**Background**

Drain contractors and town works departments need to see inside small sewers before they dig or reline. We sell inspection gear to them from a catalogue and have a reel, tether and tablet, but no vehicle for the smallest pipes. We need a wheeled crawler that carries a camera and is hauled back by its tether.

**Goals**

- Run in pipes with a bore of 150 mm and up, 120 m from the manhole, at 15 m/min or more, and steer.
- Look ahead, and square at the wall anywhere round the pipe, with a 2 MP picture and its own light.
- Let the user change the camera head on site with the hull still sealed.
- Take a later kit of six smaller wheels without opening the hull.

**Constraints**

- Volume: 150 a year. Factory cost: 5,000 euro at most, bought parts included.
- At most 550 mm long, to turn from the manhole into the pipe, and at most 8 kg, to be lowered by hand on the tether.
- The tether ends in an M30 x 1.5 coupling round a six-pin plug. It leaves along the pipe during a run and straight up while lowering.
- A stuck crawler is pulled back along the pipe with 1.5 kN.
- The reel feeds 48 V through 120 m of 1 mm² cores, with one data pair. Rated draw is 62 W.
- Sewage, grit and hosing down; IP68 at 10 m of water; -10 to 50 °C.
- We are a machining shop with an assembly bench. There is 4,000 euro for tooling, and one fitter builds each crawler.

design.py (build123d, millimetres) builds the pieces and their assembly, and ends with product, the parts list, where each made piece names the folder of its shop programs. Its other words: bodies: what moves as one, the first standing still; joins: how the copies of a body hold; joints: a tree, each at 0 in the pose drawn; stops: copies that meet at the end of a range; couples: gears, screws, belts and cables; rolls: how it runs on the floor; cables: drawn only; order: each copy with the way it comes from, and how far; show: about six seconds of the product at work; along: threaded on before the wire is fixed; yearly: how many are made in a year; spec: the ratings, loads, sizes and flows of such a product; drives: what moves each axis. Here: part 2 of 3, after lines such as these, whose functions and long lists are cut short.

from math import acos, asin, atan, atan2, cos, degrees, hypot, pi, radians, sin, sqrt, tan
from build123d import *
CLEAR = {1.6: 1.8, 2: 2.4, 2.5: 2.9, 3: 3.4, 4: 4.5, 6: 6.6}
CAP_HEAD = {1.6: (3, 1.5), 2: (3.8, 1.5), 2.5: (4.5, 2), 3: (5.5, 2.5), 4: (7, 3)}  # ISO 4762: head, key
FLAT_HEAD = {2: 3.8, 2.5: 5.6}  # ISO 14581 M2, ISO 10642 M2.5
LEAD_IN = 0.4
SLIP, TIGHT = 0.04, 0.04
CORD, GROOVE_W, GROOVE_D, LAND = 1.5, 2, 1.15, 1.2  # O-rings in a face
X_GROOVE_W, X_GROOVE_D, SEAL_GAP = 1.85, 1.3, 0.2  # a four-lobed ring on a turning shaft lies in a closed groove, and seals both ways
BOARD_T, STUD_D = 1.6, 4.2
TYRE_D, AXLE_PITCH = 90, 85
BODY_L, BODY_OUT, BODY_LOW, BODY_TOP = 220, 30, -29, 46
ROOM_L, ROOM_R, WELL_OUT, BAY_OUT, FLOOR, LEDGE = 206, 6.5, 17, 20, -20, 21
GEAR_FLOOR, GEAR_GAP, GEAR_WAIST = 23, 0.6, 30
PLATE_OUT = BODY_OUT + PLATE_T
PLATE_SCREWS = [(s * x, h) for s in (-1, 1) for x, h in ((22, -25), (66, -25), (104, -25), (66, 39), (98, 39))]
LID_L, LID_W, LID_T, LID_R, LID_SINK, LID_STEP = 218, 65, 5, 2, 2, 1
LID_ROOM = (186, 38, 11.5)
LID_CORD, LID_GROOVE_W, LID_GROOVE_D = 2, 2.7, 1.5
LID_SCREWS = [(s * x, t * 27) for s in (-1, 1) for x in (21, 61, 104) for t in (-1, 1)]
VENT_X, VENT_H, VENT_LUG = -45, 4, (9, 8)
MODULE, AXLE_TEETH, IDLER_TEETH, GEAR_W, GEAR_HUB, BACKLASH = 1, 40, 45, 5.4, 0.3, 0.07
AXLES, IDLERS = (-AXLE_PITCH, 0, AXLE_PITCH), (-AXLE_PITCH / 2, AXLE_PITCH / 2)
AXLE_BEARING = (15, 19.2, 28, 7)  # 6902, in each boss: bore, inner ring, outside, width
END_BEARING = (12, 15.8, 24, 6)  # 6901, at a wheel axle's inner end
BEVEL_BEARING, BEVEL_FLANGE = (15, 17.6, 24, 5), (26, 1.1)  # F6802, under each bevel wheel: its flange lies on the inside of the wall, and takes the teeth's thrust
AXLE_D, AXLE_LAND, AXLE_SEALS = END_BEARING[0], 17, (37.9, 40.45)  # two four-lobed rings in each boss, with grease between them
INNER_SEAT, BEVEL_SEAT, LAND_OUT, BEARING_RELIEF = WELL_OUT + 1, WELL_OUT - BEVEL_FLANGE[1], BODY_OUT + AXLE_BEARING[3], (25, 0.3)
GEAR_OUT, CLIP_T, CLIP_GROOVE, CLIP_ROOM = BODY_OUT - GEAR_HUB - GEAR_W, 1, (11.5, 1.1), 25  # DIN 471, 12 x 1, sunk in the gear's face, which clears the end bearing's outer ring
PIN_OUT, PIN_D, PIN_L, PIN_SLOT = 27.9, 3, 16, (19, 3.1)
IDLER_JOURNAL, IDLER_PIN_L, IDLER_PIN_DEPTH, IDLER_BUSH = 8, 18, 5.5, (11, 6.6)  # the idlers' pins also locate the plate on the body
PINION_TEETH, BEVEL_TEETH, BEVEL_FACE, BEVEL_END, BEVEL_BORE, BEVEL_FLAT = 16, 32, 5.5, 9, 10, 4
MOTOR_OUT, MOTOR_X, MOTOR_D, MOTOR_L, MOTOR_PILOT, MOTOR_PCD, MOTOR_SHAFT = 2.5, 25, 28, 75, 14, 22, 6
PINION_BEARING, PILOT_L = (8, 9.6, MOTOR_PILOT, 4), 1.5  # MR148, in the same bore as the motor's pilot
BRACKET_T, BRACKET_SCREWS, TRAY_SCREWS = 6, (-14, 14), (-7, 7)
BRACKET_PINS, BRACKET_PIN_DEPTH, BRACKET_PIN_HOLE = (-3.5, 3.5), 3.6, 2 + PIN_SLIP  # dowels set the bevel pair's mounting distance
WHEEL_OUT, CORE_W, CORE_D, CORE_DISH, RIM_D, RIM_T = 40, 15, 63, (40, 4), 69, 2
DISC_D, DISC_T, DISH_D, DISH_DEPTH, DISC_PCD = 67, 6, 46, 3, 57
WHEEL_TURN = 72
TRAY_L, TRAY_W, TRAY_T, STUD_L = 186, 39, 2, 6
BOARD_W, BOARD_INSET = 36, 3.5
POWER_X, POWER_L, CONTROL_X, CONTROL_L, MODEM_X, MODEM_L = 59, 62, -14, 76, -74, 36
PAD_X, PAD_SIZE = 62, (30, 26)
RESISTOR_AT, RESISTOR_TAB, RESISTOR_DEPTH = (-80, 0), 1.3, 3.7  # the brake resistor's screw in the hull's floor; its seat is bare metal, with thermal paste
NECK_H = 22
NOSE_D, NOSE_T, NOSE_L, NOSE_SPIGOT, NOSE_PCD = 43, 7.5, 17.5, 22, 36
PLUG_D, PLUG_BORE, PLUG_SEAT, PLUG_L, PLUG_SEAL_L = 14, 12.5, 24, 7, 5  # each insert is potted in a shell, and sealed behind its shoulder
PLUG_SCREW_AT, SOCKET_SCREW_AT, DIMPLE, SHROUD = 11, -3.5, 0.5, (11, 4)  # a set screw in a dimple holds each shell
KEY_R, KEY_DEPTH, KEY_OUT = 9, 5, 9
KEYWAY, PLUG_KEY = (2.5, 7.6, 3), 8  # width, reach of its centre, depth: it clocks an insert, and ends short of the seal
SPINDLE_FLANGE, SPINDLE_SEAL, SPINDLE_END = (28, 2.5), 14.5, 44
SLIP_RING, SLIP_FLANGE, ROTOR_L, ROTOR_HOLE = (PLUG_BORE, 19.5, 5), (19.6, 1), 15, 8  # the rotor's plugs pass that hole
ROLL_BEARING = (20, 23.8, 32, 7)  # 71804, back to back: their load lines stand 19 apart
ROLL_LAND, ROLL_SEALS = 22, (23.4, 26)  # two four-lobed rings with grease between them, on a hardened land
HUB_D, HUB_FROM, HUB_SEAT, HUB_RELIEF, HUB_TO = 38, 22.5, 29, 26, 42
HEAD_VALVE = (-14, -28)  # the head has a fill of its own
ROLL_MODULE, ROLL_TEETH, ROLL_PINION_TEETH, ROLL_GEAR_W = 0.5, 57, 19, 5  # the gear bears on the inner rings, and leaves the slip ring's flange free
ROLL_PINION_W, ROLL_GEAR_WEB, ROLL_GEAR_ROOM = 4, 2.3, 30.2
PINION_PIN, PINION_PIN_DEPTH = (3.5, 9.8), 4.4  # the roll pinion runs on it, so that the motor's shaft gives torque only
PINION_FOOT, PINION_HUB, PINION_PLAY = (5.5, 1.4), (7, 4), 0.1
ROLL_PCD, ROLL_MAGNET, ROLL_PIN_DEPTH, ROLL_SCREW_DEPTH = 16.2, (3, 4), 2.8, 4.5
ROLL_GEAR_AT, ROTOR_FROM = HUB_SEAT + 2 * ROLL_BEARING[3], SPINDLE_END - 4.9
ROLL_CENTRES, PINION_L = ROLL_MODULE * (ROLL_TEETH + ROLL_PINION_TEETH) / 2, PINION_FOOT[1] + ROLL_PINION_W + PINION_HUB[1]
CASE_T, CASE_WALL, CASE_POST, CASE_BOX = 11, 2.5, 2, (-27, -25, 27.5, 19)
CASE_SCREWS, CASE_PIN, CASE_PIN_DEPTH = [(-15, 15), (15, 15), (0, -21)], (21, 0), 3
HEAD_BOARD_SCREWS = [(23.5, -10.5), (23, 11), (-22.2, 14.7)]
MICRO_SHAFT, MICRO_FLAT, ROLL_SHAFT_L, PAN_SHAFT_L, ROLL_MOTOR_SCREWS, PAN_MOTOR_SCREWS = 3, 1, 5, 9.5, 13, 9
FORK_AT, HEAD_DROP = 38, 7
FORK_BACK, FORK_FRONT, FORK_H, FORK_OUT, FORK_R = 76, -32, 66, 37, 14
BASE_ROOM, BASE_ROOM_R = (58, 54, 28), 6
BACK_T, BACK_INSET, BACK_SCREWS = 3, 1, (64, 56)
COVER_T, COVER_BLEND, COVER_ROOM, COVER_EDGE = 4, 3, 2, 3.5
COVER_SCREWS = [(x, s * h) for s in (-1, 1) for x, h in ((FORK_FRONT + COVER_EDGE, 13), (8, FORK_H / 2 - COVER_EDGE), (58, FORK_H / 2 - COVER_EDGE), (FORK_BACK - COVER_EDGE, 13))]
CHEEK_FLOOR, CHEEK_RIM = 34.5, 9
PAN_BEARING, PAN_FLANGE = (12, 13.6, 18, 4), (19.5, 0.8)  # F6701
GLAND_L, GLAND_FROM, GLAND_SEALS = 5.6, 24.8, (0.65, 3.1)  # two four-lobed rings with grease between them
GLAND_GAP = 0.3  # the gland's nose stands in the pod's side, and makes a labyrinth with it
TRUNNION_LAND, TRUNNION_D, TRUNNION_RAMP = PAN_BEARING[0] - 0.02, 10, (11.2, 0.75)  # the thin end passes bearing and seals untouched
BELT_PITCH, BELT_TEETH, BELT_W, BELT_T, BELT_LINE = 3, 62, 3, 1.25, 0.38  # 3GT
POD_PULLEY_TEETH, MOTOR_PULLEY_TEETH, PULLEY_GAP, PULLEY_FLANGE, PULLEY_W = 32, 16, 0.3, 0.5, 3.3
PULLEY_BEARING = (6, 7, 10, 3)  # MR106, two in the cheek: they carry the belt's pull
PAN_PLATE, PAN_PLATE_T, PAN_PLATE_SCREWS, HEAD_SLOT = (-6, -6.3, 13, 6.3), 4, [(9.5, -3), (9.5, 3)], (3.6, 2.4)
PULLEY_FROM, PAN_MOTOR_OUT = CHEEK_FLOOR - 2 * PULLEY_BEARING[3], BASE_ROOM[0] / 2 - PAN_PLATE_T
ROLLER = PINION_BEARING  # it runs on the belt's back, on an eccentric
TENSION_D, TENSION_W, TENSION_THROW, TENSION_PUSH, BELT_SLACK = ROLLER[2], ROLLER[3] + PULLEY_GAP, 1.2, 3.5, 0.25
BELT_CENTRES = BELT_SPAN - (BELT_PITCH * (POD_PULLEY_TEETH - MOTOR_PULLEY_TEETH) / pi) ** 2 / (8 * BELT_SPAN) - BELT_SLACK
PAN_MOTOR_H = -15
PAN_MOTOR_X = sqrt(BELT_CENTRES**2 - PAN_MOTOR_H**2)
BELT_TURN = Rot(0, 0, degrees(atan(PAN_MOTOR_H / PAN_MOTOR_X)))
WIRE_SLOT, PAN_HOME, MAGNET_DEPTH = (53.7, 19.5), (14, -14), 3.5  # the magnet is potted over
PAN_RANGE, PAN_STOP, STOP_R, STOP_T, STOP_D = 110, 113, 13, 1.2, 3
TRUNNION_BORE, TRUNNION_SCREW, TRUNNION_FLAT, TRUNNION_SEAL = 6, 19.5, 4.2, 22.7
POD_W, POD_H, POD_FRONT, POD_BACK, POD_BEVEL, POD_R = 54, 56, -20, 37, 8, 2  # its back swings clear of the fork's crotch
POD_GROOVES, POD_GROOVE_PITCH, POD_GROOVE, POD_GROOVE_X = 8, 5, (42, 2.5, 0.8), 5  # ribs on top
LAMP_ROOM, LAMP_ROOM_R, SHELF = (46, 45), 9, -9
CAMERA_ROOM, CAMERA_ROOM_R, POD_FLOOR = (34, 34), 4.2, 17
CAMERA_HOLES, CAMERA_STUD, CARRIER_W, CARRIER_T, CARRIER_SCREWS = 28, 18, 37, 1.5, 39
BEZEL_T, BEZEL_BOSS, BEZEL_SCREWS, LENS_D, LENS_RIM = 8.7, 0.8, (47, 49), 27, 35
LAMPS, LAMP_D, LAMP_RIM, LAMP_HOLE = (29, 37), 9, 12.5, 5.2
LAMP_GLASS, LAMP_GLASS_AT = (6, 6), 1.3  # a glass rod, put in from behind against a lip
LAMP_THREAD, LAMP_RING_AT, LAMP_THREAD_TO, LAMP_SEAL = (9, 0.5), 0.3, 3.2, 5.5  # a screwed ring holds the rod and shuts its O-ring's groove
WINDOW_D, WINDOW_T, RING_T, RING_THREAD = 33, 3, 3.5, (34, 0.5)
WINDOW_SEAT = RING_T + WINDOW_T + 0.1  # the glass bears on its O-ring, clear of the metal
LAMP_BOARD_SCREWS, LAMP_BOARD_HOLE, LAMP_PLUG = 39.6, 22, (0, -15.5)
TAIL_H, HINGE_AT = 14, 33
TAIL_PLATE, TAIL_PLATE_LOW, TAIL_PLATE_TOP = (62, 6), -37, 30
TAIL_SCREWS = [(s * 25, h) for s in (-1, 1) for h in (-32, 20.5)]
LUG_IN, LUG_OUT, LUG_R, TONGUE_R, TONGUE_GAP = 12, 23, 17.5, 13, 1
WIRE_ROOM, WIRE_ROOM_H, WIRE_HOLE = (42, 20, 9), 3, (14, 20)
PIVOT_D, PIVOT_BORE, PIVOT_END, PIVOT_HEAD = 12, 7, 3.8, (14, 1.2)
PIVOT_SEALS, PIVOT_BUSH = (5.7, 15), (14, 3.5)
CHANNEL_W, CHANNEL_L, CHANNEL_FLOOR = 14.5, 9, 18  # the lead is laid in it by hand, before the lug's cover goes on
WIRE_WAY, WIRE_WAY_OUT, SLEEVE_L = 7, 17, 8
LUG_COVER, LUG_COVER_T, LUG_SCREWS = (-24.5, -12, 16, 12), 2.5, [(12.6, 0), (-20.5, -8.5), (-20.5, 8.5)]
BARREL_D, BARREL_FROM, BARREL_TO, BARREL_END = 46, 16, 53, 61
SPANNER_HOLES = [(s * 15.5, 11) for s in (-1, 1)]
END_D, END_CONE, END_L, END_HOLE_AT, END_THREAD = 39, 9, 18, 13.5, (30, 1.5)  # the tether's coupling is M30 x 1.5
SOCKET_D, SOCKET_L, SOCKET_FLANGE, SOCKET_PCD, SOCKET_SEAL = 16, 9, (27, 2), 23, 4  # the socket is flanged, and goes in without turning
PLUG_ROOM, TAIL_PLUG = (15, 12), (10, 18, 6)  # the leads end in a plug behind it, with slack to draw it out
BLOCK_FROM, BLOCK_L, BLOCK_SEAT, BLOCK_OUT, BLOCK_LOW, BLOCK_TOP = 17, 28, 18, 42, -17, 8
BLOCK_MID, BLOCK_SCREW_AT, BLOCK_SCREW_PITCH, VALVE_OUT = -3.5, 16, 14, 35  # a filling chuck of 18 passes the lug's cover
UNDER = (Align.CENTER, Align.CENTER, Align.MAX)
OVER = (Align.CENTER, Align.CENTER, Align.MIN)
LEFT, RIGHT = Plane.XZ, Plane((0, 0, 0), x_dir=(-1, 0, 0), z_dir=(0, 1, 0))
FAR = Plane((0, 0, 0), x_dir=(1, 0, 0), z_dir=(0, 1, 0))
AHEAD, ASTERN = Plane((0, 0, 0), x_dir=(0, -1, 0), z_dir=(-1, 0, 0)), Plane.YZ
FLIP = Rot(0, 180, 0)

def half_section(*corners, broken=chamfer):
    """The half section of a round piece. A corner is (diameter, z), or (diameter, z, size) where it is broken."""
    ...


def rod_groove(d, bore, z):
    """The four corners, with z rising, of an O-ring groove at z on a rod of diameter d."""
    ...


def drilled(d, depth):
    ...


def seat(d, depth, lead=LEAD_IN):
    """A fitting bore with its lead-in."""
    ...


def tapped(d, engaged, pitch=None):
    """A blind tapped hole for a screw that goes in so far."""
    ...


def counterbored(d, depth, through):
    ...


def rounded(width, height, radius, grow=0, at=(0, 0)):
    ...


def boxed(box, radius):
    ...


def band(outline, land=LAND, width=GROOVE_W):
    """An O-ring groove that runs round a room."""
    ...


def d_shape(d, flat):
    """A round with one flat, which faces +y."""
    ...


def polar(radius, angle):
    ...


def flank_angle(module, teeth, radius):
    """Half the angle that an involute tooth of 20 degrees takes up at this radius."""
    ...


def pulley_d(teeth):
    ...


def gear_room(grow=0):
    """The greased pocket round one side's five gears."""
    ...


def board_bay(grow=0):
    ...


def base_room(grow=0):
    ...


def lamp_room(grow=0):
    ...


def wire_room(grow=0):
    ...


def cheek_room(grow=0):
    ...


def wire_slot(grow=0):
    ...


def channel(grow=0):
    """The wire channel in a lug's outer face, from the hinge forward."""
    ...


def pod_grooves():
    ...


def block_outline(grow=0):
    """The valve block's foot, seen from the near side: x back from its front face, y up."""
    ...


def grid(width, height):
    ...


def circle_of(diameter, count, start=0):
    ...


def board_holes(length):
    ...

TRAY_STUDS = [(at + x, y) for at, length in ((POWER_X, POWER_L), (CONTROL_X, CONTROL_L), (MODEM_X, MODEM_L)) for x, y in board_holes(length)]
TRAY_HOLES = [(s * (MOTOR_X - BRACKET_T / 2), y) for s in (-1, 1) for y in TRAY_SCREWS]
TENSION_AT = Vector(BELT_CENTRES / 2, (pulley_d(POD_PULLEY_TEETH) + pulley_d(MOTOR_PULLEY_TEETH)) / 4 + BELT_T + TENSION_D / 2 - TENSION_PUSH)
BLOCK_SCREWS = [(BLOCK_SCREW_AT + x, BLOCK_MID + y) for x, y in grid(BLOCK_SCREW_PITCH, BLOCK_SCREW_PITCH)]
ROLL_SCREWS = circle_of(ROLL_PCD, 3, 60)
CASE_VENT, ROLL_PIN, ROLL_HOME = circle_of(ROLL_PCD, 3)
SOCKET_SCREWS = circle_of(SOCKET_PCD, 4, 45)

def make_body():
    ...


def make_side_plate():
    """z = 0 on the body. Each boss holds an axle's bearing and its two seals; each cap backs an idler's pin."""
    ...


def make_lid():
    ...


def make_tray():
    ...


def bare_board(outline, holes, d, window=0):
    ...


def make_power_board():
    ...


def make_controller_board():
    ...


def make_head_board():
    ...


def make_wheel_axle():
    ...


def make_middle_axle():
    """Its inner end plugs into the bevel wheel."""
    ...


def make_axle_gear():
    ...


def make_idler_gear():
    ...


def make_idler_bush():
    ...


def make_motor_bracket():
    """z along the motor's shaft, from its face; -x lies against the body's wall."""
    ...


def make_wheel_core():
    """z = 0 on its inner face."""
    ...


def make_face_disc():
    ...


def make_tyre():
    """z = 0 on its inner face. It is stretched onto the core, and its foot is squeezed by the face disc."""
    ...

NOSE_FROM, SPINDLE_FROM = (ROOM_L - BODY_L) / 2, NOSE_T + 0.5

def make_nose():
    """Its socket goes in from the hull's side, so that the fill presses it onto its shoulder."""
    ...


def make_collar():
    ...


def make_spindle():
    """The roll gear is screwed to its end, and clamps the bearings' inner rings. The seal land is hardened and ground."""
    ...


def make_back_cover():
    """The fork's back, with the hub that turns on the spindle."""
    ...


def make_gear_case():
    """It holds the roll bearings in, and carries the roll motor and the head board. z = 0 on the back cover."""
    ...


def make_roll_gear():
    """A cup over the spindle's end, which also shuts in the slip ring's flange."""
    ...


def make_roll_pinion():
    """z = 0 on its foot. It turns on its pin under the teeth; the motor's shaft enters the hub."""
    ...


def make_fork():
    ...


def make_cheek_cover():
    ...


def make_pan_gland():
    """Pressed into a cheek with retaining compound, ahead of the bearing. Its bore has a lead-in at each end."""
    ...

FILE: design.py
def make_pan_motor_plate():
    """z = 0 on the motor's face. The pulley's inner bearing centres it; the heads of the motor's screws lie under that bearing."""
    recess = PAN_MOTOR_OUT + PAN_PLATE_T - PULLEY_FROM
    with BuildPart() as plate:
        extrude(boxed(PAN_PLATE, 1), PAN_PLATE_T)
        with BuildSketch(Plane.XY.offset(PAN_PLATE_T)):
            Rectangle(HEAD_SLOT[0], 2 * PAN_MOTOR_SCREWS)
        extrude(amount=-HEAD_SLOT[1], mode=Mode.SUBTRACT)
        with Locations((0, 0, PAN_PLATE_T)):
            drilled(PULLEY_BEARING[2] + 0.02, recess)
            drilled(PULLEY_BEARING[1] + 1, recess + 0.3)
            for d, places in ((4, [(0, 0)]), (CLEAR[1.6], circle_of(PAN_MOTOR_SCREWS, 2, 90)), (2, PAN_PLATE_SCREWS)):
                with Locations(places):
                    drilled(d, PAN_PLATE_T)
    return plate.part


def make_belt_tensioner():
    """The roller's eccentric. A pin in its second hole turns it against the belt; its screw then clamps it."""
    d, foot = ROLLER[0] - 0.02, ROLLER[1]
    with BuildPart() as tensioner:
        revolve(half_section((0, 0), (foot, 0), (foot, PULLEY_GAP), (d, PULLEY_GAP), (d, TENSION_W, 0.2), (0, TENSION_W)))
        with Locations((TENSION_THROW, 0, TENSION_W)):
            counterbored(2, TENSION_W - 2, TENSION_W)
        with Locations((-2.5, 0, TENSION_W)):
            drilled(1.5, TENSION_W)
    return tensioner.part


def make_pod():
    front, shelf = AHEAD.offset(-POD_FRONT), AHEAD.offset(-SHELF)
    with BuildPart() as pod:
        extrude(front * rounded(POD_W, POD_H, POD_R), POD_FRONT - POD_BACK)
        with Locations([Pos(POD_BACK, 0, s * POD_H / 2) * Rot(0, 45, 0) for s in (-1, 1)]):
            Box(POD_BEVEL * sqrt(2), 2 * POD_W, POD_BEVEL * sqrt(2), mode=Mode.SUBTRACT)
        for height in (-POD_H / 2, POD_H / 2):
            extrude(Plane.XY.offset(height) * pod_grooves(), POD_GROOVE[2], both=True, mode=Mode.SUBTRACT)
        extrude(front * lamp_room(), POD_FRONT - SHELF, mode=Mode.SUBTRACT)
        extrude(front * rounded(*CAMERA_ROOM, CAMERA_ROOM_R), POD_FRONT - POD_FLOOR, mode=Mode.SUBTRACT)
        extrude(front * band(lamp_room, land=1), -GROOVE_D, mode=Mode.SUBTRACT)
        with Locations(front), Locations(grid(*BEZEL_SCREWS)):
            tapped(2.5, 4)
        with Locations(shelf):
            with Locations(circle_of(CARRIER_SCREWS, 2, 90)):
                tapped(2.5, 4.5)
            with Locations(circle_of(2 * TRUNNION_SCREW, 2)):
                drilled(3, -SHELF)
        floor = GLAND_FROM - GLAND_GAP
        with Locations(LEFT.offset(POD_W / 2), FAR.offset(POD_W / 2)):
            drilled(PAN_BEARING[2] + 2 * GLAND_GAP, POD_W / 2 - floor)
        with Locations(LEFT.offset(floor), FAR.offset(floor)):
            seat(TRUNNION_D, floor)
        with Locations(FAR.offset(POD_W / 2)), Locations(PAN_HOME):
            drilled(5.1, MAGNET_DEPTH)
    return pod.part


def make_bezel():
    """z forward from the pod's face."""
    top, (thread, pitch), glass = BEZEL_T + BEZEL_BOSS, RING_THREAD, WINDOW_SEAT
    with BuildPart() as bezel:
        extrude(rounded(POD_W, POD_H, POD_R), BEZEL_T)
        with BuildSketch() as boss:
            Circle(LENS_RIM / 2)
            with Locations(grid(*LAMPS)):
                Circle(LAMP_RIM / 2)
            fillet([v for v in boss.vertices() if abs(hypot(v.X, v.Y) - LENS_RIM / 2) < 0.01 and abs(v.Y) > 1], 2)
        extrude(amount=top)
        bore = thread - pitch
        revolve(half_section((0, 0), (thread, 0), (thread, RING_T + 1.5), (bore, RING_T + 1.5), (bore, glass + GROOVE_D), (bore - 2 * GROOVE_W, glass + GROOVE_D),
                             (bore - 2 * GROOVE_W, glass), (LENS_D, glass), (LENS_D, top - 1.5), (LENS_D + 3, top), (0, top)), mode=Mode.SUBTRACT)
        with Locations((0, 0, top)), Locations(grid(*LAMPS)):
            seat(LAMP_HOLE, top, (LAMP_D - LAMP_HOLE) / 2)
        with Locations(FLIP), Locations(grid(*LAMPS)):
            drilled(LAMP_THREAD[0], LAMP_THREAD_TO + 1.6 * LAMP_THREAD[1])
            drilled(LAMP_THREAD[0] - LAMP_THREAD[1], LAMP_SEAL + GROOVE_W / 2)
            drilled(LAMP_GLASS[0] + 0.1, LAMP_GLASS_AT + LAMP_GLASS[1])
        with Locations((0, 0, BEZEL_T)), Locations(grid(*BEZEL_SCREWS)):
            counterbored(2.5, BEZEL_T - 6, BEZEL_T)
        with Locations(FLIP), Locations(circle_of(LAMP_BOARD_SCREWS, 2)):
            tapped(2, 3.4)
    return bezel.part


def make_window_ring():
    with BuildPart() as ring:
        revolve(half_section((25, 0), (RING_THREAD[0], 0), (RING_THREAD[0], RING_T, 0.3), (25, RING_T, 0.5)))
        with Locations((0, 0, RING_T)), Locations(circle_of(29.2, 2, 90)):
            drilled(1.5, RING_T)
    return ring.part


def make_lamp_ring():
    """z = 0 on the bezel's back. Its lip keeps the glass in, and is slotted for a driver."""
    (thread, pitch), bore, nose = LAMP_THREAD, LAMP_GLASS[0] + 0.1, LAMP_SEAL - GROOVE_W / 2
    with BuildPart() as ring:
        revolve(half_section((LAMP_HOLE, LAMP_RING_AT), (thread, LAMP_RING_AT), (thread, LAMP_THREAD_TO - 0.3), (thread - pitch - 0.1, LAMP_THREAD_TO), (thread - pitch - 0.1, nose),
                             (bore, nose), (bore, LAMP_GLASS_AT), (LAMP_HOLE, LAMP_GLASS_AT)))
        with Locations((0, 0, LAMP_RING_AT)):
            Box(2 * thread, 1, 1, mode=Mode.SUBTRACT)
    return ring.part


def make_camera_carrier():
    with BuildPart() as carrier:
        extrude(rounded(CARRIER_W, LAMP_ROOM[1] - 0.6, 6), CARRIER_T)
        with Locations((0, 0, CARRIER_T)):
            drilled(26, CARRIER_T)
            with Locations(grid(CAMERA_HOLES, CAMERA_HOLES)):
                drilled(STUD_D, CARRIER_T)
            with Locations(circle_of(CARRIER_SCREWS, 2, 90)):
                drilled(CLEAR[2.5], CARRIER_T)
    return carrier.part


# ======== Tail: z backward, y up, -x the near side


def make_tail_bracket():
    """z = 0 on the body's rear face. The lugs' square corners stop the barrel level and upright."""
    width, thick = TAIL_PLATE
    with BuildPart() as bracket:
        with Locations((0, -TONGUE_R, 0)):
            Box(2 * LUG_OUT, TONGUE_R + BARREL_FROM, HINGE_AT + BARREL_FROM, align=(Align.CENTER, Align.MIN, Align.MIN))
        fillet(bracket.edges().filter_by(Axis.X).group_by(Axis.Z)[-1].sort_by(Axis.Y)[-1], LUG_R)
        with Locations((0, 0, HINGE_AT - TONGUE_R - 1.5)):
            Box(2 * LUG_IN, 4 * LUG_OUT, HINGE_AT, align=OVER, mode=Mode.SUBTRACT)
        extrude(boxed((-width / 2, TAIL_PLATE_LOW, width / 2, TAIL_PLATE_TOP), 4), thick)
        extrude(wire_room(), WIRE_ROOM[2], mode=Mode.SUBTRACT)
        extrude(band(wire_room), GROOVE_D, mode=Mode.SUBTRACT)
        with Locations((0, 0, thick)), Locations(TAIL_SCREWS):
            drilled(CLEAR[4], thick)
        with Locations(FLIP), Locations(circle_of(2 * WIRE_WAY_OUT, 2)):
            drilled(WIRE_WAY, HINGE_AT - CHANNEL_L)
        for s in (-1, 1):
            face = Plane((s * LUG_OUT, 0, HINGE_AT), x_dir=(0, 0, 1), z_dir=(s, 0, 0))
            extrude(face * channel(), CHANNEL_FLOOR - LUG_OUT, mode=Mode.SUBTRACT)
            extrude(face * band(channel, land=1), -GROOVE_D, mode=Mode.SUBTRACT)
            with Locations(face), Locations(LUG_SCREWS):
                tapped(2.5, 5.5)
            with Locations(face.offset(CHANNEL_FLOOR - LUG_OUT)):
                seat(PIVOT_D, CHANNEL_FLOOR)
    return bracket.part


def make_lug_cover():
    """z = 0 on the lug. Its horseshoe keeps the pivot in, and is open toward the channel."""
    with BuildPart() as cover:
        with BuildSketch():
            add(boxed(LUG_COVER, 3))
            with Locations((LUG_COVER[2] - LUG_COVER[3], 0)):
                Rectangle(LUG_COVER[3], 2 * LUG_COVER[3], align=(Align.MIN, Align.CENTER), mode=Mode.SUBTRACT)
                Circle(LUG_COVER[3])
        extrude(amount=LUG_COVER_T)
        with BuildSketch():
            Circle(CHANNEL_W / 2 - 0.2)
            Circle(PIVOT_BORE / 2 + 0.5, mode=Mode.SUBTRACT)
            Rectangle(CHANNEL_W, CHANNEL_W, align=(Align.MAX, Align.CENTER), mode=Mode.SUBTRACT)
        extrude(amount=CHANNEL_FLOOR + PIVOT_HEAD[1] + 0.2 - LUG_OUT)
        with Locations((0, 0, LUG_COVER_T)), Locations(LUG_SCREWS):
            seat(CLEAR[2.5], LUG_COVER_T, (FLAT_HEAD[2.5] - CLEAR[2.5]) / 2)
    return cover.part


BARREL_SIDE = Plane((-BLOCK_SEAT, 0, BLOCK_FROM), x_dir=(0, 0, 1), z_dir=(-1, 0, 0))
TONGUE_OUT = LUG_IN - TONGUE_GAP


def make_barrel():
    """The origin is on the hinge."""
    thread, pitch = END_THREAD
    relief = thread - 1.5 * pitch
    with BuildPart() as barrel:
        revolve(half_section((0, BARREL_FROM), (BARREL_D, BARREL_FROM, 0.5), (BARREL_D, BARREL_TO), (relief, BARREL_TO), (relief, BARREL_TO + 2.5), (thread, BARREL_TO + 2.5),
                             (thread, BARREL_END, 1), (0, BARREL_END)))
        with BuildSketch(Plane.YZ):
            Circle(TONGUE_R)
            Rectangle(2 * TONGUE_R, BARREL_FROM, align=(Align.CENTER, Align.MIN))
        extrude(amount=TONGUE_OUT, both=True)
        with Locations((0, 0, BARREL_END)):
            seat(SOCKET_D, SOCKET_L + 1, 0.6)
            drilled(PLUG_ROOM[0], BARREL_END - PLUG_ROOM[1])
            drilled(PIVOT_BORE, BARREL_END)
            with Locations(SOCKET_SCREWS):
                tapped(2, 4)
        with Locations([Pos(s * TONGUE_OUT, 0, 0) * Rot(0, s * 90, 0) for s in (-1, 1)]):
            seat(*PIVOT_BUSH)
            with Locations((0, 0, -PIVOT_BUSH[1])):
                seat(PIVOT_D, TONGUE_OUT)
        with Locations(Pos(0, 0, BARREL_FROM) * FLIP), Locations(SPANNER_HOLES):
            drilled(4, 2)
        extrude(BARREL_SIDE * block_outline(0.2), BARREL_D, mode=Mode.SUBTRACT)
        with Locations(BARREL_SIDE):
            with Locations(BLOCK_SCREWS):
                tapped(3, 5)
            with Locations((BLOCK_SCREW_AT, BLOCK_MID)):
                drilled(3.4, BLOCK_SEAT - 4)
    return barrel.part


def make_end_ring():
    """Set on the barrel with thread lock; the tether's coupling takes the rest of its thread."""
    with BuildPart() as ring:
        revolve(half_section((END_THREAD[0], 0), (BARREL_D, 0), (BARREL_D, 1.5), (END_D, END_CONE), (END_D, END_L, 1), (END_THREAD[0], END_L, 0.5)))
        with PolarLocations(END_D / 2, 6), Locations(Pos(0, 0, END_HOLE_AT) * Rot(0, 90, 0)):
            drilled(4, 2)
    return ring.part


def make_pivot():
    """z is the distance from the centre plane. It slides in over its lead, and its rings pass no port. The nose is relieved, so that only the bush bears."""
    d, nose, bush, (head, thick) = PIVOT_D - SLIP, PIVOT_D - 0.16, TONGUE_OUT - PIVOT_BUSH[1], PIVOT_HEAD
    with BuildPart() as pivot:
        revolve(half_section((PIVOT_BORE, PIVOT_END, LEAD_IN), (nose, PIVOT_END, LEAD_IN), *rod_groove(nose, PIVOT_D, PIVOT_SEALS[0]), (nose, bush), (d, bush + 0.2),
                             *rod_groove(d, PIVOT_D, PIVOT_SEALS[1]), (d, CHANNEL_FLOOR), (head, CHANNEL_FLOOR), (head, CHANNEL_FLOOR + thick), (PIVOT_BORE, CHANNEL_FLOOR + thick, 0.8)))
    return pivot.part


def make_pivot_bush():
    """Pressing it in closes its bore to a running fit."""
    d, depth, flange = PIVOT_BUSH[0] + 0.08, PIVOT_BUSH[1] - 0.2, TONGUE_GAP - 0.1
    with BuildPart() as bush:
        revolve(half_section((PIVOT_D + 0.1, -depth), (d, -depth, 0.3), (d, 0), (18, 0), (18, flange), (PIVOT_D + 0.1, flange, LEAD_IN)))
    return bush.part


def make_valve_block():
    """z outward from its seat on the barrel, x back from its front face."""
    height = BLOCK_OUT - BLOCK_SEAT
    with BuildPart() as block:
        extrude(block_outline(), height)
        with Locations(Pos(0, BLOCK_LOW, height) * Rot(45, 0, 0)):
            Box(4 * BLOCK_L, 2.5 * sqrt(2), 2.5 * sqrt(2), mode=Mode.SUBTRACT)
        with Locations((0, 0, height)), Locations(BLOCK_SCREWS):
            counterbored(3, height - 20, height)
        with Locations(Pos(BLOCK_SCREW_AT, BLOCK_MID) * FLIP):
            drilled(3.4, VALVE_OUT - BLOCK_SEAT + 2)
        with BuildSketch(), Locations((BLOCK_SCREW_AT, BLOCK_MID)):
            Circle(3 + GROOVE_W)
            Circle(3, mode=Mode.SUBTRACT)
        extrude(amount=GROOVE_D, mode=Mode.SUBTRACT)
        with Locations(Pos(0, BLOCK_MID, VALVE_OUT - BLOCK_SEAT) * Rot(0, -90, 0)):
            tapped(8, 6, 1)
            drilled(3.4, BLOCK_SCREW_AT + 2)
    return block.part


# ======== Bought parts, to their catalogue sizes


def key_socket(af, top, depth):
    with BuildSketch(Plane.XY.offset(top)) as outline:
        RegularPolygon(af / 2, 6, major_radius=False)
    extrude(outline.sketch, -depth, mode=Mode.SUBTRACT)


def make_cap_screw(d, length):
    head, key = CAP_HEAD[d]
    with BuildPart() as screw:
        revolve(half_section((0, -length), (d, -length, 0.12 * d), (d, 0), (head, 0), (head, d, 0.1 * d), (0, d)))
        key_socket(key, d, 0.55 * d)
    return screw.part


def make_countersunk_screw(d, length):
    with BuildPart() as screw:
        revolve(half_section((0, -length), (d, -length, 0.1 * d), (d, (d - FLAT_HEAD[d]) / 2), (FLAT_HEAD[d], 0), (0, 0)))
        key_socket(0.6 * d, 0, 0.44 * d)
    return screw.part


def make_set_screw(d, length):
    with BuildPart() as screw:
        revolve(half_section((0, -length), (d, -length, 0.12 * d), (d, 0), (0, 0)))
        key_socket(d / 2, 0, 0.65 * d)
    return screw.part


def make_wheel_bolt():
    with BuildPart() as bolt:
        with BuildSketch():
            RegularPolygon(5, 6, major_radius=False)
        extrude(amount=6.6)
        revolve(half_section((0, 0), (11.2, 0), (11.2, 6.6, 0.7), (0, 6.6)), mode=Mode.INTERSECT)
        revolve(half_section((0, -16), (6, -16, 0.6), (6, 0), (14.2, 0), (14.2, 1.4), (10, 2.4), (0, 2.4)))
    return bolt.part


def make_round(d, length, edge=0.2):
    """A dowel pin or a disc magnet."""
    with BuildPart() as pin:
        revolve(half_section((0, 0), (d, 0, edge), (d, length, edge), (0, length)))
    return pin.part


def make_tube(bore, d, length):
    """A self-clinching standoff, a grommet or a sleeve."""
    with BuildPart() as tube:
        revolve(half_section((bore, 0), (d, 0), (d, length), (bore, length)))
    return tube.part


def make_grommet():
    with BuildPart() as grommet:
        extrude(wire_slot(0.1) - wire_slot(-0.4), BASE_ROOM[0] / 2 - CHEEK_FLOOR)
        extrude(wire_slot(0.7) - wire_slot(-0.4), 0.3)
    return grommet.part


def make_inner_ring(bearing):
    bore, d, _, width = bearing
    with BuildPart() as ring:
        revolve(half_section((bore, 0, 0.25), (d, 0), (d, width), (bore, width, 0.25)))
    return ring.part


def make_outer_ring(bearing):
    _, inner, d, width = bearing
    with BuildPart() as ring:
        revolve(half_section((inner + 0.4, 0), (d, 0, 0.3), (d, width, 0.3), (inner + 0.4, width)))
    return ring.part


def make_flanged_ring(bearing, flange):
    (_, inner, d, width), (rim, thick) = bearing, flange
    with BuildPart() as ring:
        revolve(half_section((inner + 0.4, 0), (d, 0, 0.3), (d, width - thick), (rim, width - thick), (rim, width), (inner + 0.4, width)))
    return ring.part


def make_x_ring(shaft):
    """A four-lobed ring in the middle of its groove, before it is squeezed."""
    lobe = CORD / 4
    with BuildPart() as ring:
        with BuildSketch(Plane.XZ), Locations(((shaft + X_GROOVE_D) / 2, 0)):
            Rectangle(3 * lobe, 3 * lobe)
            with GridLocations(CORD - 1.5 * lobe, CORD - 1.5 * lobe, 2, 2):
                Circle(0.75 * lobe)
        revolve()
    return ring.part


def make_o_ring(bore):
    with BuildPart() as ring:
        Torus((bore + CORD) / 2, CORD / 2)
    return ring.part


def make_cord_ring(outline, cord=CORD):
    """An O-ring laid along the middle of its groove."""
    path = outline.face().outer_wire()
    with BuildPart() as ring:
        with BuildSketch(Plane(path @ 0, z_dir=path % 0)):
            Circle(cord / 2)
        sweep(path=path)
    return ring.part


def make_circlip(root, thick, back, ear, hole):
    """DIN 471, as it sits in its groove."""
    apart, reach = ear / 2 + 0.5, (root + ear) / 2
    with BuildPart() as clip:
        with BuildSketch():
            with Locations((0, -0.2 * back)):
                Circle(root / 2 + 0.8 * back)
            with Locations([(s * apart, sqrt(reach**2 - apart**2)) for s in (-1, 1)]):
                Circle(ear / 2)
                Circle(hole / 2, mode=Mode.SUBTRACT)
            Circle(root / 2, mode=Mode.SUBTRACT)
            Rectangle(1.2, root, align=(Align.CENTER, Align.MIN), mode=Mode.SUBTRACT)
        extrude(amount=thick)
    return clip.part

def bevel_gear(teeth, mate, hub, bore, flat):
    """A straight bevel gear with its apex at the origin; hub gives the corners behind its teeth."""
    cone, reach = atan2(teeth, mate), MODULE * hypot(teeth, mate) / 2
    inner, virtual = 1 - BEVEL_FACE / reach, teeth / cos(cone)

    def corner(share, height):
        return 2 * share * (reach * sin(cone) + height * cos(cone)), share * (reach * cos(cone) - height * sin(cone))

    def gap(share):
        points = []
        for side in (1, -1):
            for height in (-1.25, -0.5, 0, 0.5, 1, 1.4)[::side]:
                radius = MODULE * (virtual / 2 + height)
                angle = pi / virtual - flank_angle(MODULE, virtual, radius)
                d, z = corner(share, radius * cos(angle) - MODULE * virtual / 2)
                points.append((d / 2, side * share * radius * sin(angle), z))
        return Face(Wire.make_polygon(points))

    front = corner(inner, -1.6 * MODULE)
    with BuildPart() as gear:
        revolve(half_section((0, front[1]), front, corner(inner, MODULE), corner(1, MODULE), corner(1, -1.6 * MODULE), *hub, (0, hub[-1][1])))
        cutter = loft([gap(inner - 0.1), gap(1.1)], ruled=True, mode=Mode.PRIVATE)
        with PolarLocations(0, teeth):
            add(cutter, mode=Mode.SUBTRACT)
        extrude(d_shape(bore, flat), MOTOR_X, mode=Mode.SUBTRACT)
    return gear.part


def make_bevel_pinion():
    """Its hub runs in the bracket's bearing."""
    (bore, shoulder, _, width), back = PINION_BEARING, MOTOR_X - BRACKET_T
    hub = [(11, 17), (11, back - 0.4), (shoulder, back - 0.4), (shoulder, back), (bore - 0.02, back), (bore - 0.02, back + width, 0.3)]
    return bevel_gear(PINION_TEETH, BEVEL_TEETH, hub, MOTOR_SHAFT + SLIP, (MOTOR_SHAFT + SLIP) / 2 - 0.5)


def make_bevel_wheel():
    """Its hub stays in the body's bearing. The middle axle plugs into it: first a round pilot, then a ramp onto the flat."""
    (bore, shoulder, _, _), back = BEVEL_BEARING, BEVEL_SEAT - MOTOR_OUT
    end, pilot = GEAR_FLOOR - MOTOR_OUT + 0.1, GEAR_FLOOR - INNER_SEAT + 0.6
    with BuildPart() as wheel:
        add(bevel_gear(BEVEL_TEETH, PINION_TEETH, [(28, 10), (shoulder, 10), (shoulder, back), (bore - 0.02, back), (bore - 0.02, end, 0.3)], BEVEL_BORE, BEVEL_FLAT + 0.05))
        with Locations((0, 0, end)):
            seat(BEVEL_BORE, pilot, 0.8)
        with Locations((0, 0, end - pilot)):
            Cone(BEVEL_FLAT, BEVEL_BORE / 2 - 0.02, 1, align=UNDER, mode=Mode.SUBTRACT)
    return wheel.part


def make_drive_motor():
    """Planetary gearbox, motor and encoder cap; z = 0 on the mounting face."""
    with BuildPart() as motor:
        revolve(half_section((0, -MOTOR_L), (24, -MOTOR_L, 1), (24, 6 - MOTOR_L), (MOTOR_D - 0.4, 6 - MOTOR_L, 0.5), (MOTOR_D - 0.4, -29), (MOTOR_D, -29), (MOTOR_D, 0, 0.3),
                             (MOTOR_PILOT - SLIP, 0), (MOTOR_PILOT - SLIP, PILOT_L), (MOTOR_SHAFT + 0.1, PILOT_L), (MOTOR_SHAFT + 0.1, -8), (0, -8)))
        with Locations(circle_of(MOTOR_PCD, 4, 45)):
            drilled(3, 6.5)
    return motor.part


def make_output_shaft(d, inside, shoulder, length):
    """A gearmotor's output shaft, with a flat from its shoulder on."""
    with BuildPart() as shaft:
        with Locations((0, 0, -inside)):
            Cylinder(d / 2, inside + shoulder, align=OVER)
        extrude(d_shape(d, d / 2 - 0.5), length)
    return shaft.part


def micro_boss(screws, d):
    """The bearing boss and the two tapped holes on a micro gearmotor's face."""
    revolve(half_section((0, 0), (4 - SLIP, 0), (4 - SLIP, 0.7), (0, 0.7)))
    with Locations((0, 0, 1)):
        drilled(MICRO_SHAFT + 0.1, 5)
    with Locations(circle_of(screws, 2, 90)):
        drilled(d, 3.5)


def make_pan_motor():
    with BuildPart() as motor:
        Box(10, 12, 12, align=UNDER)
        with BuildSketch(Plane.XY.offset(-12)):
            Circle(6)
            Rectangle(10, 12, mode=Mode.INTERSECT)
        extrude(amount=-15)
        with Locations((0, 0, -27)):
            Box(10, 11, 6, align=UNDER)
        micro_boss(PAN_MOTOR_SCREWS, 1.6)
    return motor.part


def make_roll_motor():
    """A right-angle gearmotor: the motor hangs along -y."""
    with BuildPart() as motor:
        Box(12, 18, 12, align=UNDER)
        with BuildSketch(Plane.XZ.offset(9)), Locations((0, -6)):
            Circle(6)
            Rectangle(12, 10, mode=Mode.INTERSECT)
        extrude(amount=15)
        with Locations((0, -27, -6)):
            Box(11, 6, 10)
        micro_boss(ROLL_MOTOR_SCREWS, 2)
    return motor.part


def make_belt():
    """Drawn by its back, from the pod's pulley along +x to the motor's and back under the tensioner; its teeth are left out."""
    def loop(grow):
        wheels = [(Vector(), pulley_d(POD_PULLEY_TEETH) / 2 + grow), (Vector(BELT_CENTRES, 0), pulley_d(MOTOR_PULLEY_TEETH) / 2 + grow), (TENSION_AT, grow - BELT_T - TENSION_D / 2)]
        spans = []
        for (a, ra), (b, rb) in zip(wheels, wheels[1:] + wheels[:1]):
            outward = Vector(polar(1, atan2((b - a).Y, (b - a).X) - acos((ra - rb) / (b - a).length)))
            spans.append(Edge.make_line(a + outward * ra, b + outward * rb))
        return Face(Wire(spans + [Edge.make_tangent_arc(span @ 1, span % 1, following @ 0) for span, following in zip(spans, spans[1:] + spans[:1])]))

    with BuildPart() as belt:
        extrude(loop(BELT_T), BELT_W, dir=(0, 0, 1))
        extrude(loop(0), BELT_W, dir=(0, 0, 1), mode=Mode.SUBTRACT)
    return belt.part


def make_slip_ring():
    """z = 0 under its flange."""
    (d, length, rotor), (flange, thick) = SLIP_RING, SLIP_FLANGE
    with BuildPart() as stator:
        revolve(half_section((0, thick - length), (d - 0.1, thick - length, 0.3), (d - 0.1, 0), (flange, 0), (flange, thick), (rotor + 0.1, thick), (rotor + 0.1, -5), (0, -5)))
        with Locations((0, 0, thick)), Locations(circle_of(ROLL_PCD, 6)):
            drilled(2.2, thick)
    return stator.part


CONTACTS = circle_of(8, 9) + circle_of(3, 3)


def insert_shell(seal_l, screw_at):
    """The stainless shell of a potted connector insert, from its outer end: key and dimple, then the shoulder, then the O-ring."""
    shell, neck, end = PLUG_D - SLIP, PLUG_BORE - SLIP, PLUG_L + seal_l
    revolve(half_section((0, 0), (shell, 0), (shell, PLUG_L), (neck, PLUG_L), *rod_groove(neck, PLUG_BORE, PLUG_L + PLUG_SEAL_L / 2), (neck, end, 0.3), (0, end)))
    Box(PLUG_KEY, KEYWAY[0] - SLIP, KEYWAY[2] - 0.5, align=(Align.MIN, Align.CENTER, Align.MIN))
    with Locations(Pos(0, -PLUG_D / 2, screw_at) * Rot(90, 0, 0)):
        drilled(3.1, DIMPLE)


def make_nose_socket():
    length = NOSE_T - NOSE_FROM
    with BuildPart() as socket:
        insert_shell(length - PLUG_L, SOCKET_SCREW_AT - NOSE_FROM)
        revolve(half_section((0, length), (SHROUD[0] - 0.2, length), (SHROUD[0] - 0.2, length + SHROUD[1], 0.4), (0, length + SHROUD[1])))
        with Locations((0, 0, length + SHROUD[1])), Locations(CONTACTS):
            seat(0.8, 5, 0.3)
    return socket.part


def make_head_plug():
    """Its pins stand inside a shroud."""
    with BuildPart() as plug:
        insert_shell(PLUG_SEAL_L, PLUG_SCREW_AT - SPINDLE_FROM)
        with Locations(FLIP):
            seat(*SHROUD)
        with Locations((0, 0, SHROUD[1])), Locations(CONTACTS):
            Cylinder(0.38, 3.5, align=UNDER)
    return plug.part


def make_tether_socket():
    """z = 0 under its flange. An M8 receptacle stands on its back."""
    (flange, thick), spigot, back = SOCKET_FLANGE, SOCKET_D - SLIP, -SOCKET_L - TAIL_PLUG[2]
    with BuildPart() as socket:
        revolve(half_section((0, back), (8, back, 0.5), (8, -SOCKET_L), (spigot, -SOCKET_L, 0.5), *rod_groove(spigot, SOCKET_D, -SOCKET_SEAL), (spigot, 0), (flange, 0), (flange, thick),
                             (18, thick), (18, thick + 5.5, 0.4), (15, thick + 5.5), (15, thick), (0, thick)))
        with Locations((0, 0, thick)):
            with Locations(SOCKET_SCREWS):
                seat(2.2, thick, (FLAT_HEAD[2] - 2.2) / 2)
            with Locations((0, 0), *circle_of(8, 5, 90)):
                Cylinder(0.75, 4.5, align=OVER)
            with Locations((0, -7)):
                Box(2, 2, 5.5, align=OVER)
    return socket.part


def make_tail_plug():
    """z = 0 on the mouth of its coupling nut."""
    d, length, thread = TAIL_PLUG
    with BuildPart() as plug:
        revolve(half_section((0, -length), (d - 2, -length, 0.5), (d - 2, -length / 2), (d, -length / 2), (d, 0, 0.3), (8, 0), (8, -thread), (0, -thread)))
    return plug.part


def make_fill_valve():
    with BuildPart() as valve:
        with BuildSketch():
            RegularPolygon(6.5, 6, major_radius=False, rotation=30)
        extrude(amount=4.5)
        revolve(half_section((0, -6), (8, -6, 0.5), (8, 13, 0.5), (0, 13)))
        with Locations((0, 0, 13)):
            drilled(5, 2)
    return valve.part


def make_valve_cap():
    with BuildPart() as cap:
        with BuildSketch():
            RegularPolygon(6, 6, major_radius=False, rotation=30)
        extrude(amount=11)
        revolve(half_section((8, 0), (13.6, 0), (13.6, 11, 1), (0, 11), (0, 8), (8, 8)), mode=Mode.INTERSECT)
        key_socket(4, 11, 2)
    return cap.part


def make_head_valve():
    """Drawn in one with its cap"""
    with BuildPart() as valve:
        with BuildSketch():
            RegularPolygon(4, 6, major_radius=False)
        extrude(amount=3)
        revolve(half_section((0, -5), (5, -5, 0.4), (5, 3), (7, 3), (7, 9, 0.6), (0, 9)))
    return valve.part


def make_relief_valve():
    with BuildPart() as valve:
        revolve(half_section((0, -6), (5, -6, 0.4), (5, 0), (7, 0), (7, 2.6), (8, 2.6), (8, 7.5, 0.8), (0, 7.5)))
        key_socket(3, 7.5, 3)
    return valve.part


def make_modem():
    with BuildPart() as modem:
        add(bare_board(rounded(MODEM_L, BOARD_W, 2), board_holes(MODEM_L), 2.7))
        with Locations((0, 0, BOARD_T)):
            Box(16, 20, 4, align=OVER)
    return modem.part


def make_camera():
    """Sensor board, encoder board, focus drive and lens; z = 0 on the sensor board's face."""
    with BuildPart() as camera:
        add(Pos(0, 0, -BOARD_T) * bare_board(rounded(32, 32, 2), grid(CAMERA_HOLES, CAMERA_HOLES), 2.7))
        with Locations((0, 0, -BOARD_T)):
            Box(22, 30, 6, align=UNDER)
        Box(18, 18, 13, align=OVER)
        revolve(half_section((0, 0), (14, 0), (14, 19), (20, 21), (20, 29, 0.5), (16, 29), (15, 28), (0, 28)))
    return camera.part


def make_brake_resistor():
    """TO-220, with an insulated tab; z = 0 on its cooling face, and the leads on -x."""
    with BuildPart() as resistor:
        with Locations((-4.9, 0)):
            Box(15.6, 10.2, RESISTOR_TAB, align=OVER)
        with Locations((-8.1, 0)):
            Box(9.2, 10.2, 4.5, align=OVER)
        with Locations((0, 0, RESISTOR_TAB)):
            drilled(3.6, RESISTOR_TAB)
    return resistor.part


def make_block(length, width, height):
    """A Hall switch, a sachet or a pad."""
    with BuildPart() as block:
        extrude(rounded(length, width, width / 10), height)
    return block.part


# ======== Where the copies stand

HULL = Pos(0, 0, TYRE_D / 2)
SIDES = [HULL * LEFT.location, HULL * RIGHT.location]
MIDDLE_TURN = 180 / AXLE_TEETH
WHEELS = [side * Pos(x, 0) * Rot(0, 0, WHEEL_TURN) for side in SIDES for x in AXLES[::2]]
MIDDLES = [side * Rot(0, 0, MIDDLE_TURN) for side in SIDES]
HALF_AXLES = WHEELS + MIDDLES
IDLER_AT = [side * Pos(x, 0) * Rot(0, 0, turn) for side in SIDES for x, turn in zip(IDLERS, (0, 180 / IDLER_TEETH))]
MOTORS = [side * Pos(-MOTOR_X, 0, MOTOR_OUT) * Rot(0, 90, 0) for side in SIDES]
OUTPUTS = [motor * Rot(0, 0, 180 / PINION_TEETH + MIDDLE_TURN * BEVEL_TEETH / PINION_TEETH) for motor in MOTORS]
LID, TRAY = HULL * Pos(0, 0, BODY_TOP), HULL * Pos(0, 0, LEDGE)
NECK = HULL * Pos(-BODY_L / 2, 0, NECK_H) * AHEAD.location
CASE = NECK * Pos(0, 0, HUB_TO)
ROLL_MOTOR = CASE * Pos(-ROLL_CENTRES, 0, CASE_T) * FLIP
HEAD_BOARD = CASE * Pos(0, 0, CASE_T + CASE_POST)
HEAD = HULL * Pos(-BODY_L / 2 - FORK_AT - FORK_BACK, 0, NECK_H - HEAD_DROP)
CHEEKS = [HEAD * LEFT.location, HEAD * FAR.location]
PULLEY_AT = CHEEKS[0] * Pos(PAN_MOTOR_X, PAN_MOTOR_H)
PAN_MOTOR = PULLEY_AT * Pos(0, 0, PAN_MOTOR_OUT)
BEZEL, CARRIER = HEAD * AHEAD.offset(-POD_FRONT).location, HEAD * AHEAD.offset(-SHELF).location
CAMERA = CARRIER * Pos(0, 0, CARRIER_T - CAMERA_STUD)
STERN = HULL * Pos(BODY_L / 2, 0, TAIL_H) * ASTERN.location
TAIL = STERN * Pos(0, 0, HINGE_AT)
LUGS_AT = [HULL * Pos(BODY_L / 2 + HINGE_AT, 0, TAIL_H) * side.location for side in (LEFT, FAR)]
BLOCK = TAIL * BARREL_SIDE.location
ROLLER_AT = CHEEKS[0] * BELT_TURN * Pos(TENSION_AT) * Pos(0, 0, CHEEK_FLOOR)
RESISTOR = HULL * Pos(*RESISTOR_AT, FLOOR)
VALVE = BLOCK * Pos(0, BLOCK_MID, VALVE_OUT - BLOCK_SEAT) * Rot(0, -90, 0)
SUNK = GROOVE_D - CORD / 2  # the middle of an O-ring below its face


def at(frames, part, z=0, spots=((0, 0),)):
    """Copies of a part on each of the frames, at these spots and this height."""
    return [frame * Pos(x, y, z) * part for frame in (frames if isinstance(frames, list) else [frames]) for x, y in spots]


if __name__ == "__main__":
    m2x5, m25x6, m25x10, m3x8, set_screw = make_cap_screw(2, 5), make_cap_screw(2.5, 6), make_cap_screw(2.5, 10), make_cap_screw(3, 8), make_set_screw(3, 4)
    axle_seal, roll_seal, pan_seal, plug_ring = make_x_ring(AXLE_LAND), make_x_ring(ROLL_LAND), make_x_ring(PAN_BEARING[0]), make_o_ring(10)
    inner_106, outer_106 = make_inner_ring(PULLEY_BEARING), make_outer_ring(PULLEY_BEARING)
    inner_71804, outer_71804, pivot_ring = make_inner_ring(ROLL_BEARING), make_outer_ring(ROLL_BEARING), make_o_ring(9.5)
    inner_148, outer_148, dowel = make_inner_ring(PINION_BEARING), make_outer_ring(PINION_BEARING), make_round(2, 6)
    hall_switch, sachet = make_block(4, 3, 1.5), make_block(26, 20, 4)
    assembly = Compound(children=[
        HULL * make_body(),  # Body-1
        *at(SIDES, make_side_plate(), BODY_OUT),  # Side plate
        *at(SIDES, make_cord_ring(gear_room(0.3 + GROOVE_W / 2)), BODY_OUT + SUNK),  # Plate O-ring
        *at(SIDES, m3x8, PLATE_OUT - 3, PLATE_SCREWS),  # Plate screw
        LID * make_lid(),  # Lid-1
        *at(LID, make_cord_ring(board_bay(LAND + LID_GROOVE_W / 2), LID_CORD), LID_CORD / 2 - LID_GROOVE_D),  # Lid O-ring
        *at(LID, m3x8, LID_T - LID_SINK, LID_SCREWS),  # Lid screw
        *at(LID * LEFT.location, make_relief_valve(), LID_W / 2, [(VENT_X, VENT_H)]),  # Relief valve
        *at(LID, sachet, LID_ROOM[2] - 4, [(25, -8)]),  # Desiccant
        *[axle * Pos(0, 0, out + X_GROOVE_W / 2) * axle_seal for out in AXLE_SEALS for axle in HALF_AXLES],  # Axle seal
        *at(HALF_AXLES, make_outer_ring(AXLE_BEARING), BODY_OUT),  # Axle bearing outer ring
        *at(HALF_AXLES, make_inner_ring(AXLE_BEARING), BODY_OUT),  # Axle bearing inner ring
        *at(MIDDLES, FLIP * make_flanged_ring(BEVEL_BEARING, BEVEL_FLANGE), BEVEL_SEAT + BEVEL_BEARING[3]),  # Bevel bearing outer ring
        *at(MIDDLES, make_inner_ring(BEVEL_BEARING), BEVEL_SEAT),  # Bevel bearing inner ring
        *at(WHEELS, make_outer_ring(END_BEARING), INNER_SEAT),  # End bearing outer ring
        *at(WHEELS, make_inner_ring(END_BEARING), INNER_SEAT),  # End bearing inner ring
        *at(WHEELS, make_wheel_axle()),  # Wheel axle
        *at(MIDDLES, make_middle_axle()),  # Middle axle
        *at(HALF_AXLES, make_axle_gear(), GEAR_OUT),  # Axle gear
        *at([axle * Pos(0, 0, PIN_OUT) * Rot(0, 90, 0) for axle in HALF_AXLES], make_round(PIN_D, PIN_L, 0.3), -PIN_L / 2),  # Cross pin
        *at(HALF_AXLES, make_circlip(CLIP_GROOVE[0], CLIP_T, 2.1, 3.3, 1.7), GEAR_OUT),  # Axle circlip
        *at(IDLER_AT, make_round(IDLER_JOURNAL, IDLER_PIN_L, 0.6), BODY_OUT + IDLER_PIN_DEPTH - IDLER_PIN_L),  # Idler pin
        *at(IDLER_AT, make_idler_gear(), GEAR_OUT - 0.1),  # Idler gear
        *at(IDLER_AT, make_idler_bush(), (GEAR_FLOOR + BODY_OUT - IDLER_BUSH[1]) / 2),  # Idler bush
        *at(MIDDLES, make_bevel_wheel(), MOTOR_OUT),  # Bevel wheel
        *at([output * Pos(0, 0, MOTOR_X) * FLIP for output in OUTPUTS], make_bevel_pinion()),  # Bevel pinion
        *at(MOTORS, make_drive_motor()),  # Drive motor
        *at(OUTPUTS, make_output_shaft(MOTOR_SHAFT, 7.9, 2, 13.4)),  # Drive motor shaft
        *at(MOTORS, make_motor_bracket()),  # Motor bracket
        *at(MOTORS, outer_148, BRACKET_T - PINION_BEARING[3]),  # Pinion bearing outer ring
        *at(MOTORS, inner_148, BRACKET_T - PINION_BEARING[3]),  # Pinion bearing inner ring
        *at(SIDES, dowel, WELL_OUT - BRACKET_PIN_DEPTH, [(BRACKET_T / 2 - MOTOR_X, h) for h in BRACKET_PINS]),  # Bracket pin
        *at(MOTORS, m3x8, BRACKET_T - 3, circle_of(MOTOR_PCD, 4, 45)),  # Motor screw
        *at(SIDES, m3x8, GEAR_FLOOR - 3, [(BRACKET_T / 2 - MOTOR_X, h) for h in BRACKET_SCREWS]),  # Bracket screw
        *at(WHEELS, make_wheel_core(), WHEEL_OUT),  # Wheel core
        *at(WHEELS, make_tyre(), WHEEL_OUT),  # Tyre
        *at(WHEELS, make_face_disc(), WHEEL_OUT + CORE_W),  # Face disc
        *at(WHEELS, m3x8, WHEEL_OUT + CORE_W + DISC_T - 3, circle_of(DISC_PCD, 6)),  # Disc screw
        *at(WHEELS, make_wheel_bolt(), WHEEL_OUT + CORE_W + DISC_T - DISH_DEPTH),  # Wheel bolt
        TRAY * make_tray(),  # Tray-1
        *at(TRAY, make_tube(2.5, STUD_D, STUD_L), 0, TRAY_STUDS),  # Tray standoff
        *at(TRAY, m3x8, TRAY_T, TRAY_HOLES),  # Tray screw
        RESISTOR * make_brake_resistor(),  # Brake resistor-1
        *at(RESISTOR, make_cap_screw(3, 5), RESISTOR_TAB),  # Resistor screw
        TRAY * Pos(PAD_X, 0, TRAY_T) * make_block(*PAD_SIZE, STUD_L - TRAY_T + 0.5),  # Thermal pad-1
        TRAY * Pos(POWER_X, 0, STUD_L) * make_power_board(),  # Power board-1
        TRAY * Pos(CONTROL_X, 0, STUD_L) * make_controller_board(),  # Controller board-1
        TRAY * Pos(MODEM_X, 0, STUD_L) * make_modem(),  # Modem-1
        *at(TRAY, m25x6, STUD_L + BOARD_T, TRAY_STUDS),  # Board screw
        NECK * make_nose(),  # Nose-1
        *at(NECK, make_o_ring(NOSE_SPIGOT), -SUNK),  # Nose O-ring
        *at(NECK, m25x6, 2, circle_of(NOSE_PCD, 4, 45)),  # Nose screw
        *at(NECK, make_nose_socket(), NOSE_FROM),  # Nose socket
        *at(NECK, make_round(2, KEY_DEPTH + KEY_OUT), NOSE_T - KEY_DEPTH, [(0, KEY_R)]),  # Key pin
        NECK * make_collar(),  # Collar-1
        NECK * make_spindle(),  # Spindle-1
        *at(NECK, make_o_ring(21.5), SPINDLE_SEAL),  # Spindle O-ring
        *at(NECK, make_head_plug(), SPINDLE_FROM),  # Head plug
        *[NECK * Pos(0, 0, z + PLUG_L + PLUG_SEAL_L / 2) * plug_ring for z in (NOSE_FROM, SPINDLE_FROM)],  # Plug O-ring
        *at([NECK * Pos(0, 0, z) * Rot(90, 0, 0) for z in (SOCKET_SCREW_AT, PLUG_SCREW_AT)], set_screw, PLUG_D / 2 - DIMPLE + 4),  # Plug set screw
        *at(NECK, make_slip_ring(), SPINDLE_END),  # Slip ring
        *at(NECK, make_round(SLIP_RING[2], ROTOR_L), ROTOR_FROM),  # Slip ring rotor
        *at(NECK, make_round(*ROLL_MAGNET), ROLL_GEAR_AT + ROLL_GEAR_W - ROLL_GEAR_WEB, [ROLL_HOME]),  # Roll magnet
        *at(NECK, make_roll_gear(), ROLL_GEAR_AT),  # Roll gear
        *at(NECK, dowel, SPINDLE_END - ROLL_PIN_DEPTH, [ROLL_PIN]),  # Roll gear pin
        *at(NECK, make_cap_screw(2, 8), ROLL_GEAR_AT + ROLL_GEAR_W, ROLL_SCREWS),  # Roll gear screw
        *[NECK * Pos(0, 0, HUB_SEAT + k * ROLL_BEARING[3]) * inner_71804 for k in (0, 1)],  # Roll bearing inner ring
        *[NECK * Pos(0, 0, HUB_SEAT + k * ROLL_BEARING[3]) * outer_71804 for k in (0, 1)],  # Roll bearing outer ring
        *[NECK * Pos(0, 0, z + X_GROOVE_W / 2) * roll_seal for z in ROLL_SEALS],  # Roll seal
        NECK * make_back_cover(),  # Back cover-1
        NECK * Pos(*HEAD_VALVE, FORK_AT - BACK_T) * FLIP * make_head_valve(),  # Head valve-1
        *at(CASE, dowel, -CASE_PIN_DEPTH, [CASE_PIN]),  # Case pin
        *at(CASE, make_round(*PINION_PIN), -PINION_PIN_DEPTH, [(-ROLL_CENTRES, 0)]),  # Pinion pin
        *at(HEAD * ASTERN.location, make_cord_ring(base_room(1 + GROOVE_W / 2)), FORK_BACK - SUNK),  # Back O-ring
        *at(HEAD * ASTERN.location, m3x8, FORK_BACK + BACK_T, grid(*BACK_SCREWS)),  # Back screw
        CASE * make_gear_case(),  # Gear case-1
        *at(CASE, m25x10, 6, CASE_SCREWS),  # Case screw
        ROLL_MOTOR * make_roll_motor(),  # Roll motor-1
        ROLL_MOTOR * make_output_shaft(MICRO_SHAFT, 3.9, 1, ROLL_SHAFT_L),  # Roll motor shaft-1
        ROLL_MOTOR * Pos(0, 0, CASE_T - PINION_PLAY) * FLIP * make_roll_pinion(),  # Roll pinion-1
        *at(ROLL_MOTOR, m2x5, CASE_WALL, circle_of(ROLL_MOTOR_SCREWS, 2, 90)),  # Roll motor screw
        *at(CASE, hall_switch, CASE_T, [ROLL_HOME]),  # Home switch
        *at(CASE, make_tube(SLIP_RING[2] - 0.1, ROTOR_HOLE + 0.1, CASE_WALL), CASE_T - CASE_WALL),  # Rotor grommet
        HEAD_BOARD * make_head_board(),  # Head board-1
        *at(HEAD_BOARD, m2x5, BOARD_T, HEAD_BOARD_SCREWS),  # Head board screw
        HEAD * make_fork(),  # Fork-1
        *at(CHEEKS, make_cheek_cover(), FORK_OUT),  # Cheek cover
        *at(CHEEKS, make_cord_ring(cheek_room(LAND + GROOVE_W / 2)), FORK_OUT - SUNK),  # Cheek O-ring
        *at(CHEEKS, m25x6, FORK_OUT + COVER_T - 2, COVER_SCREWS),  # Cheek screw
        *at(CHEEKS, make_pan_gland(), GLAND_FROM),  # Pan gland
        *[side * Pos(0, 0, GLAND_FROM + z + X_GROOVE_W / 2) * pan_seal for z in GLAND_SEALS for side in CHEEKS],  # Pan seal
        *at(CHEEKS, make_flanged_ring(PAN_BEARING, PAN_FLANGE), CHEEK_FLOOR - PAN_BEARING[3]),  # Pan bearing outer ring
        *at(CHEEKS, make_inner_ring(PAN_BEARING), CHEEK_FLOOR - PAN_BEARING[3]),  # Pan bearing inner ring
        *at(CHEEKS[1], make_round(STOP_D, 6), CHEEK_FLOOR - 4.5, [(-STOP_R, 0)]),  # Stop pin
        *at(CHEEKS[1], hall_switch, CHEEK_FLOOR, [PAN_HOME]),  # Home switch
        *at(CHEEKS[1], make_grommet(), CHEEK_FLOOR),  # Grommet
        PAN_MOTOR * make_pan_motor(),  # Pan motor-1
        PAN_MOTOR * make_output_shaft(MICRO_SHAFT, 3.9, 1, PAN_SHAFT_L),  # Pan motor shaft-1
        PAN_MOTOR * make_pan_motor_plate(),  # Pan motor plate-1
        *at(PAN_MOTOR, make_cap_screw(1.6, 4), PAN_PLATE_T - HEAD_SLOT[1], circle_of(PAN_MOTOR_SCREWS, 2, 90)),  # Pan motor screw
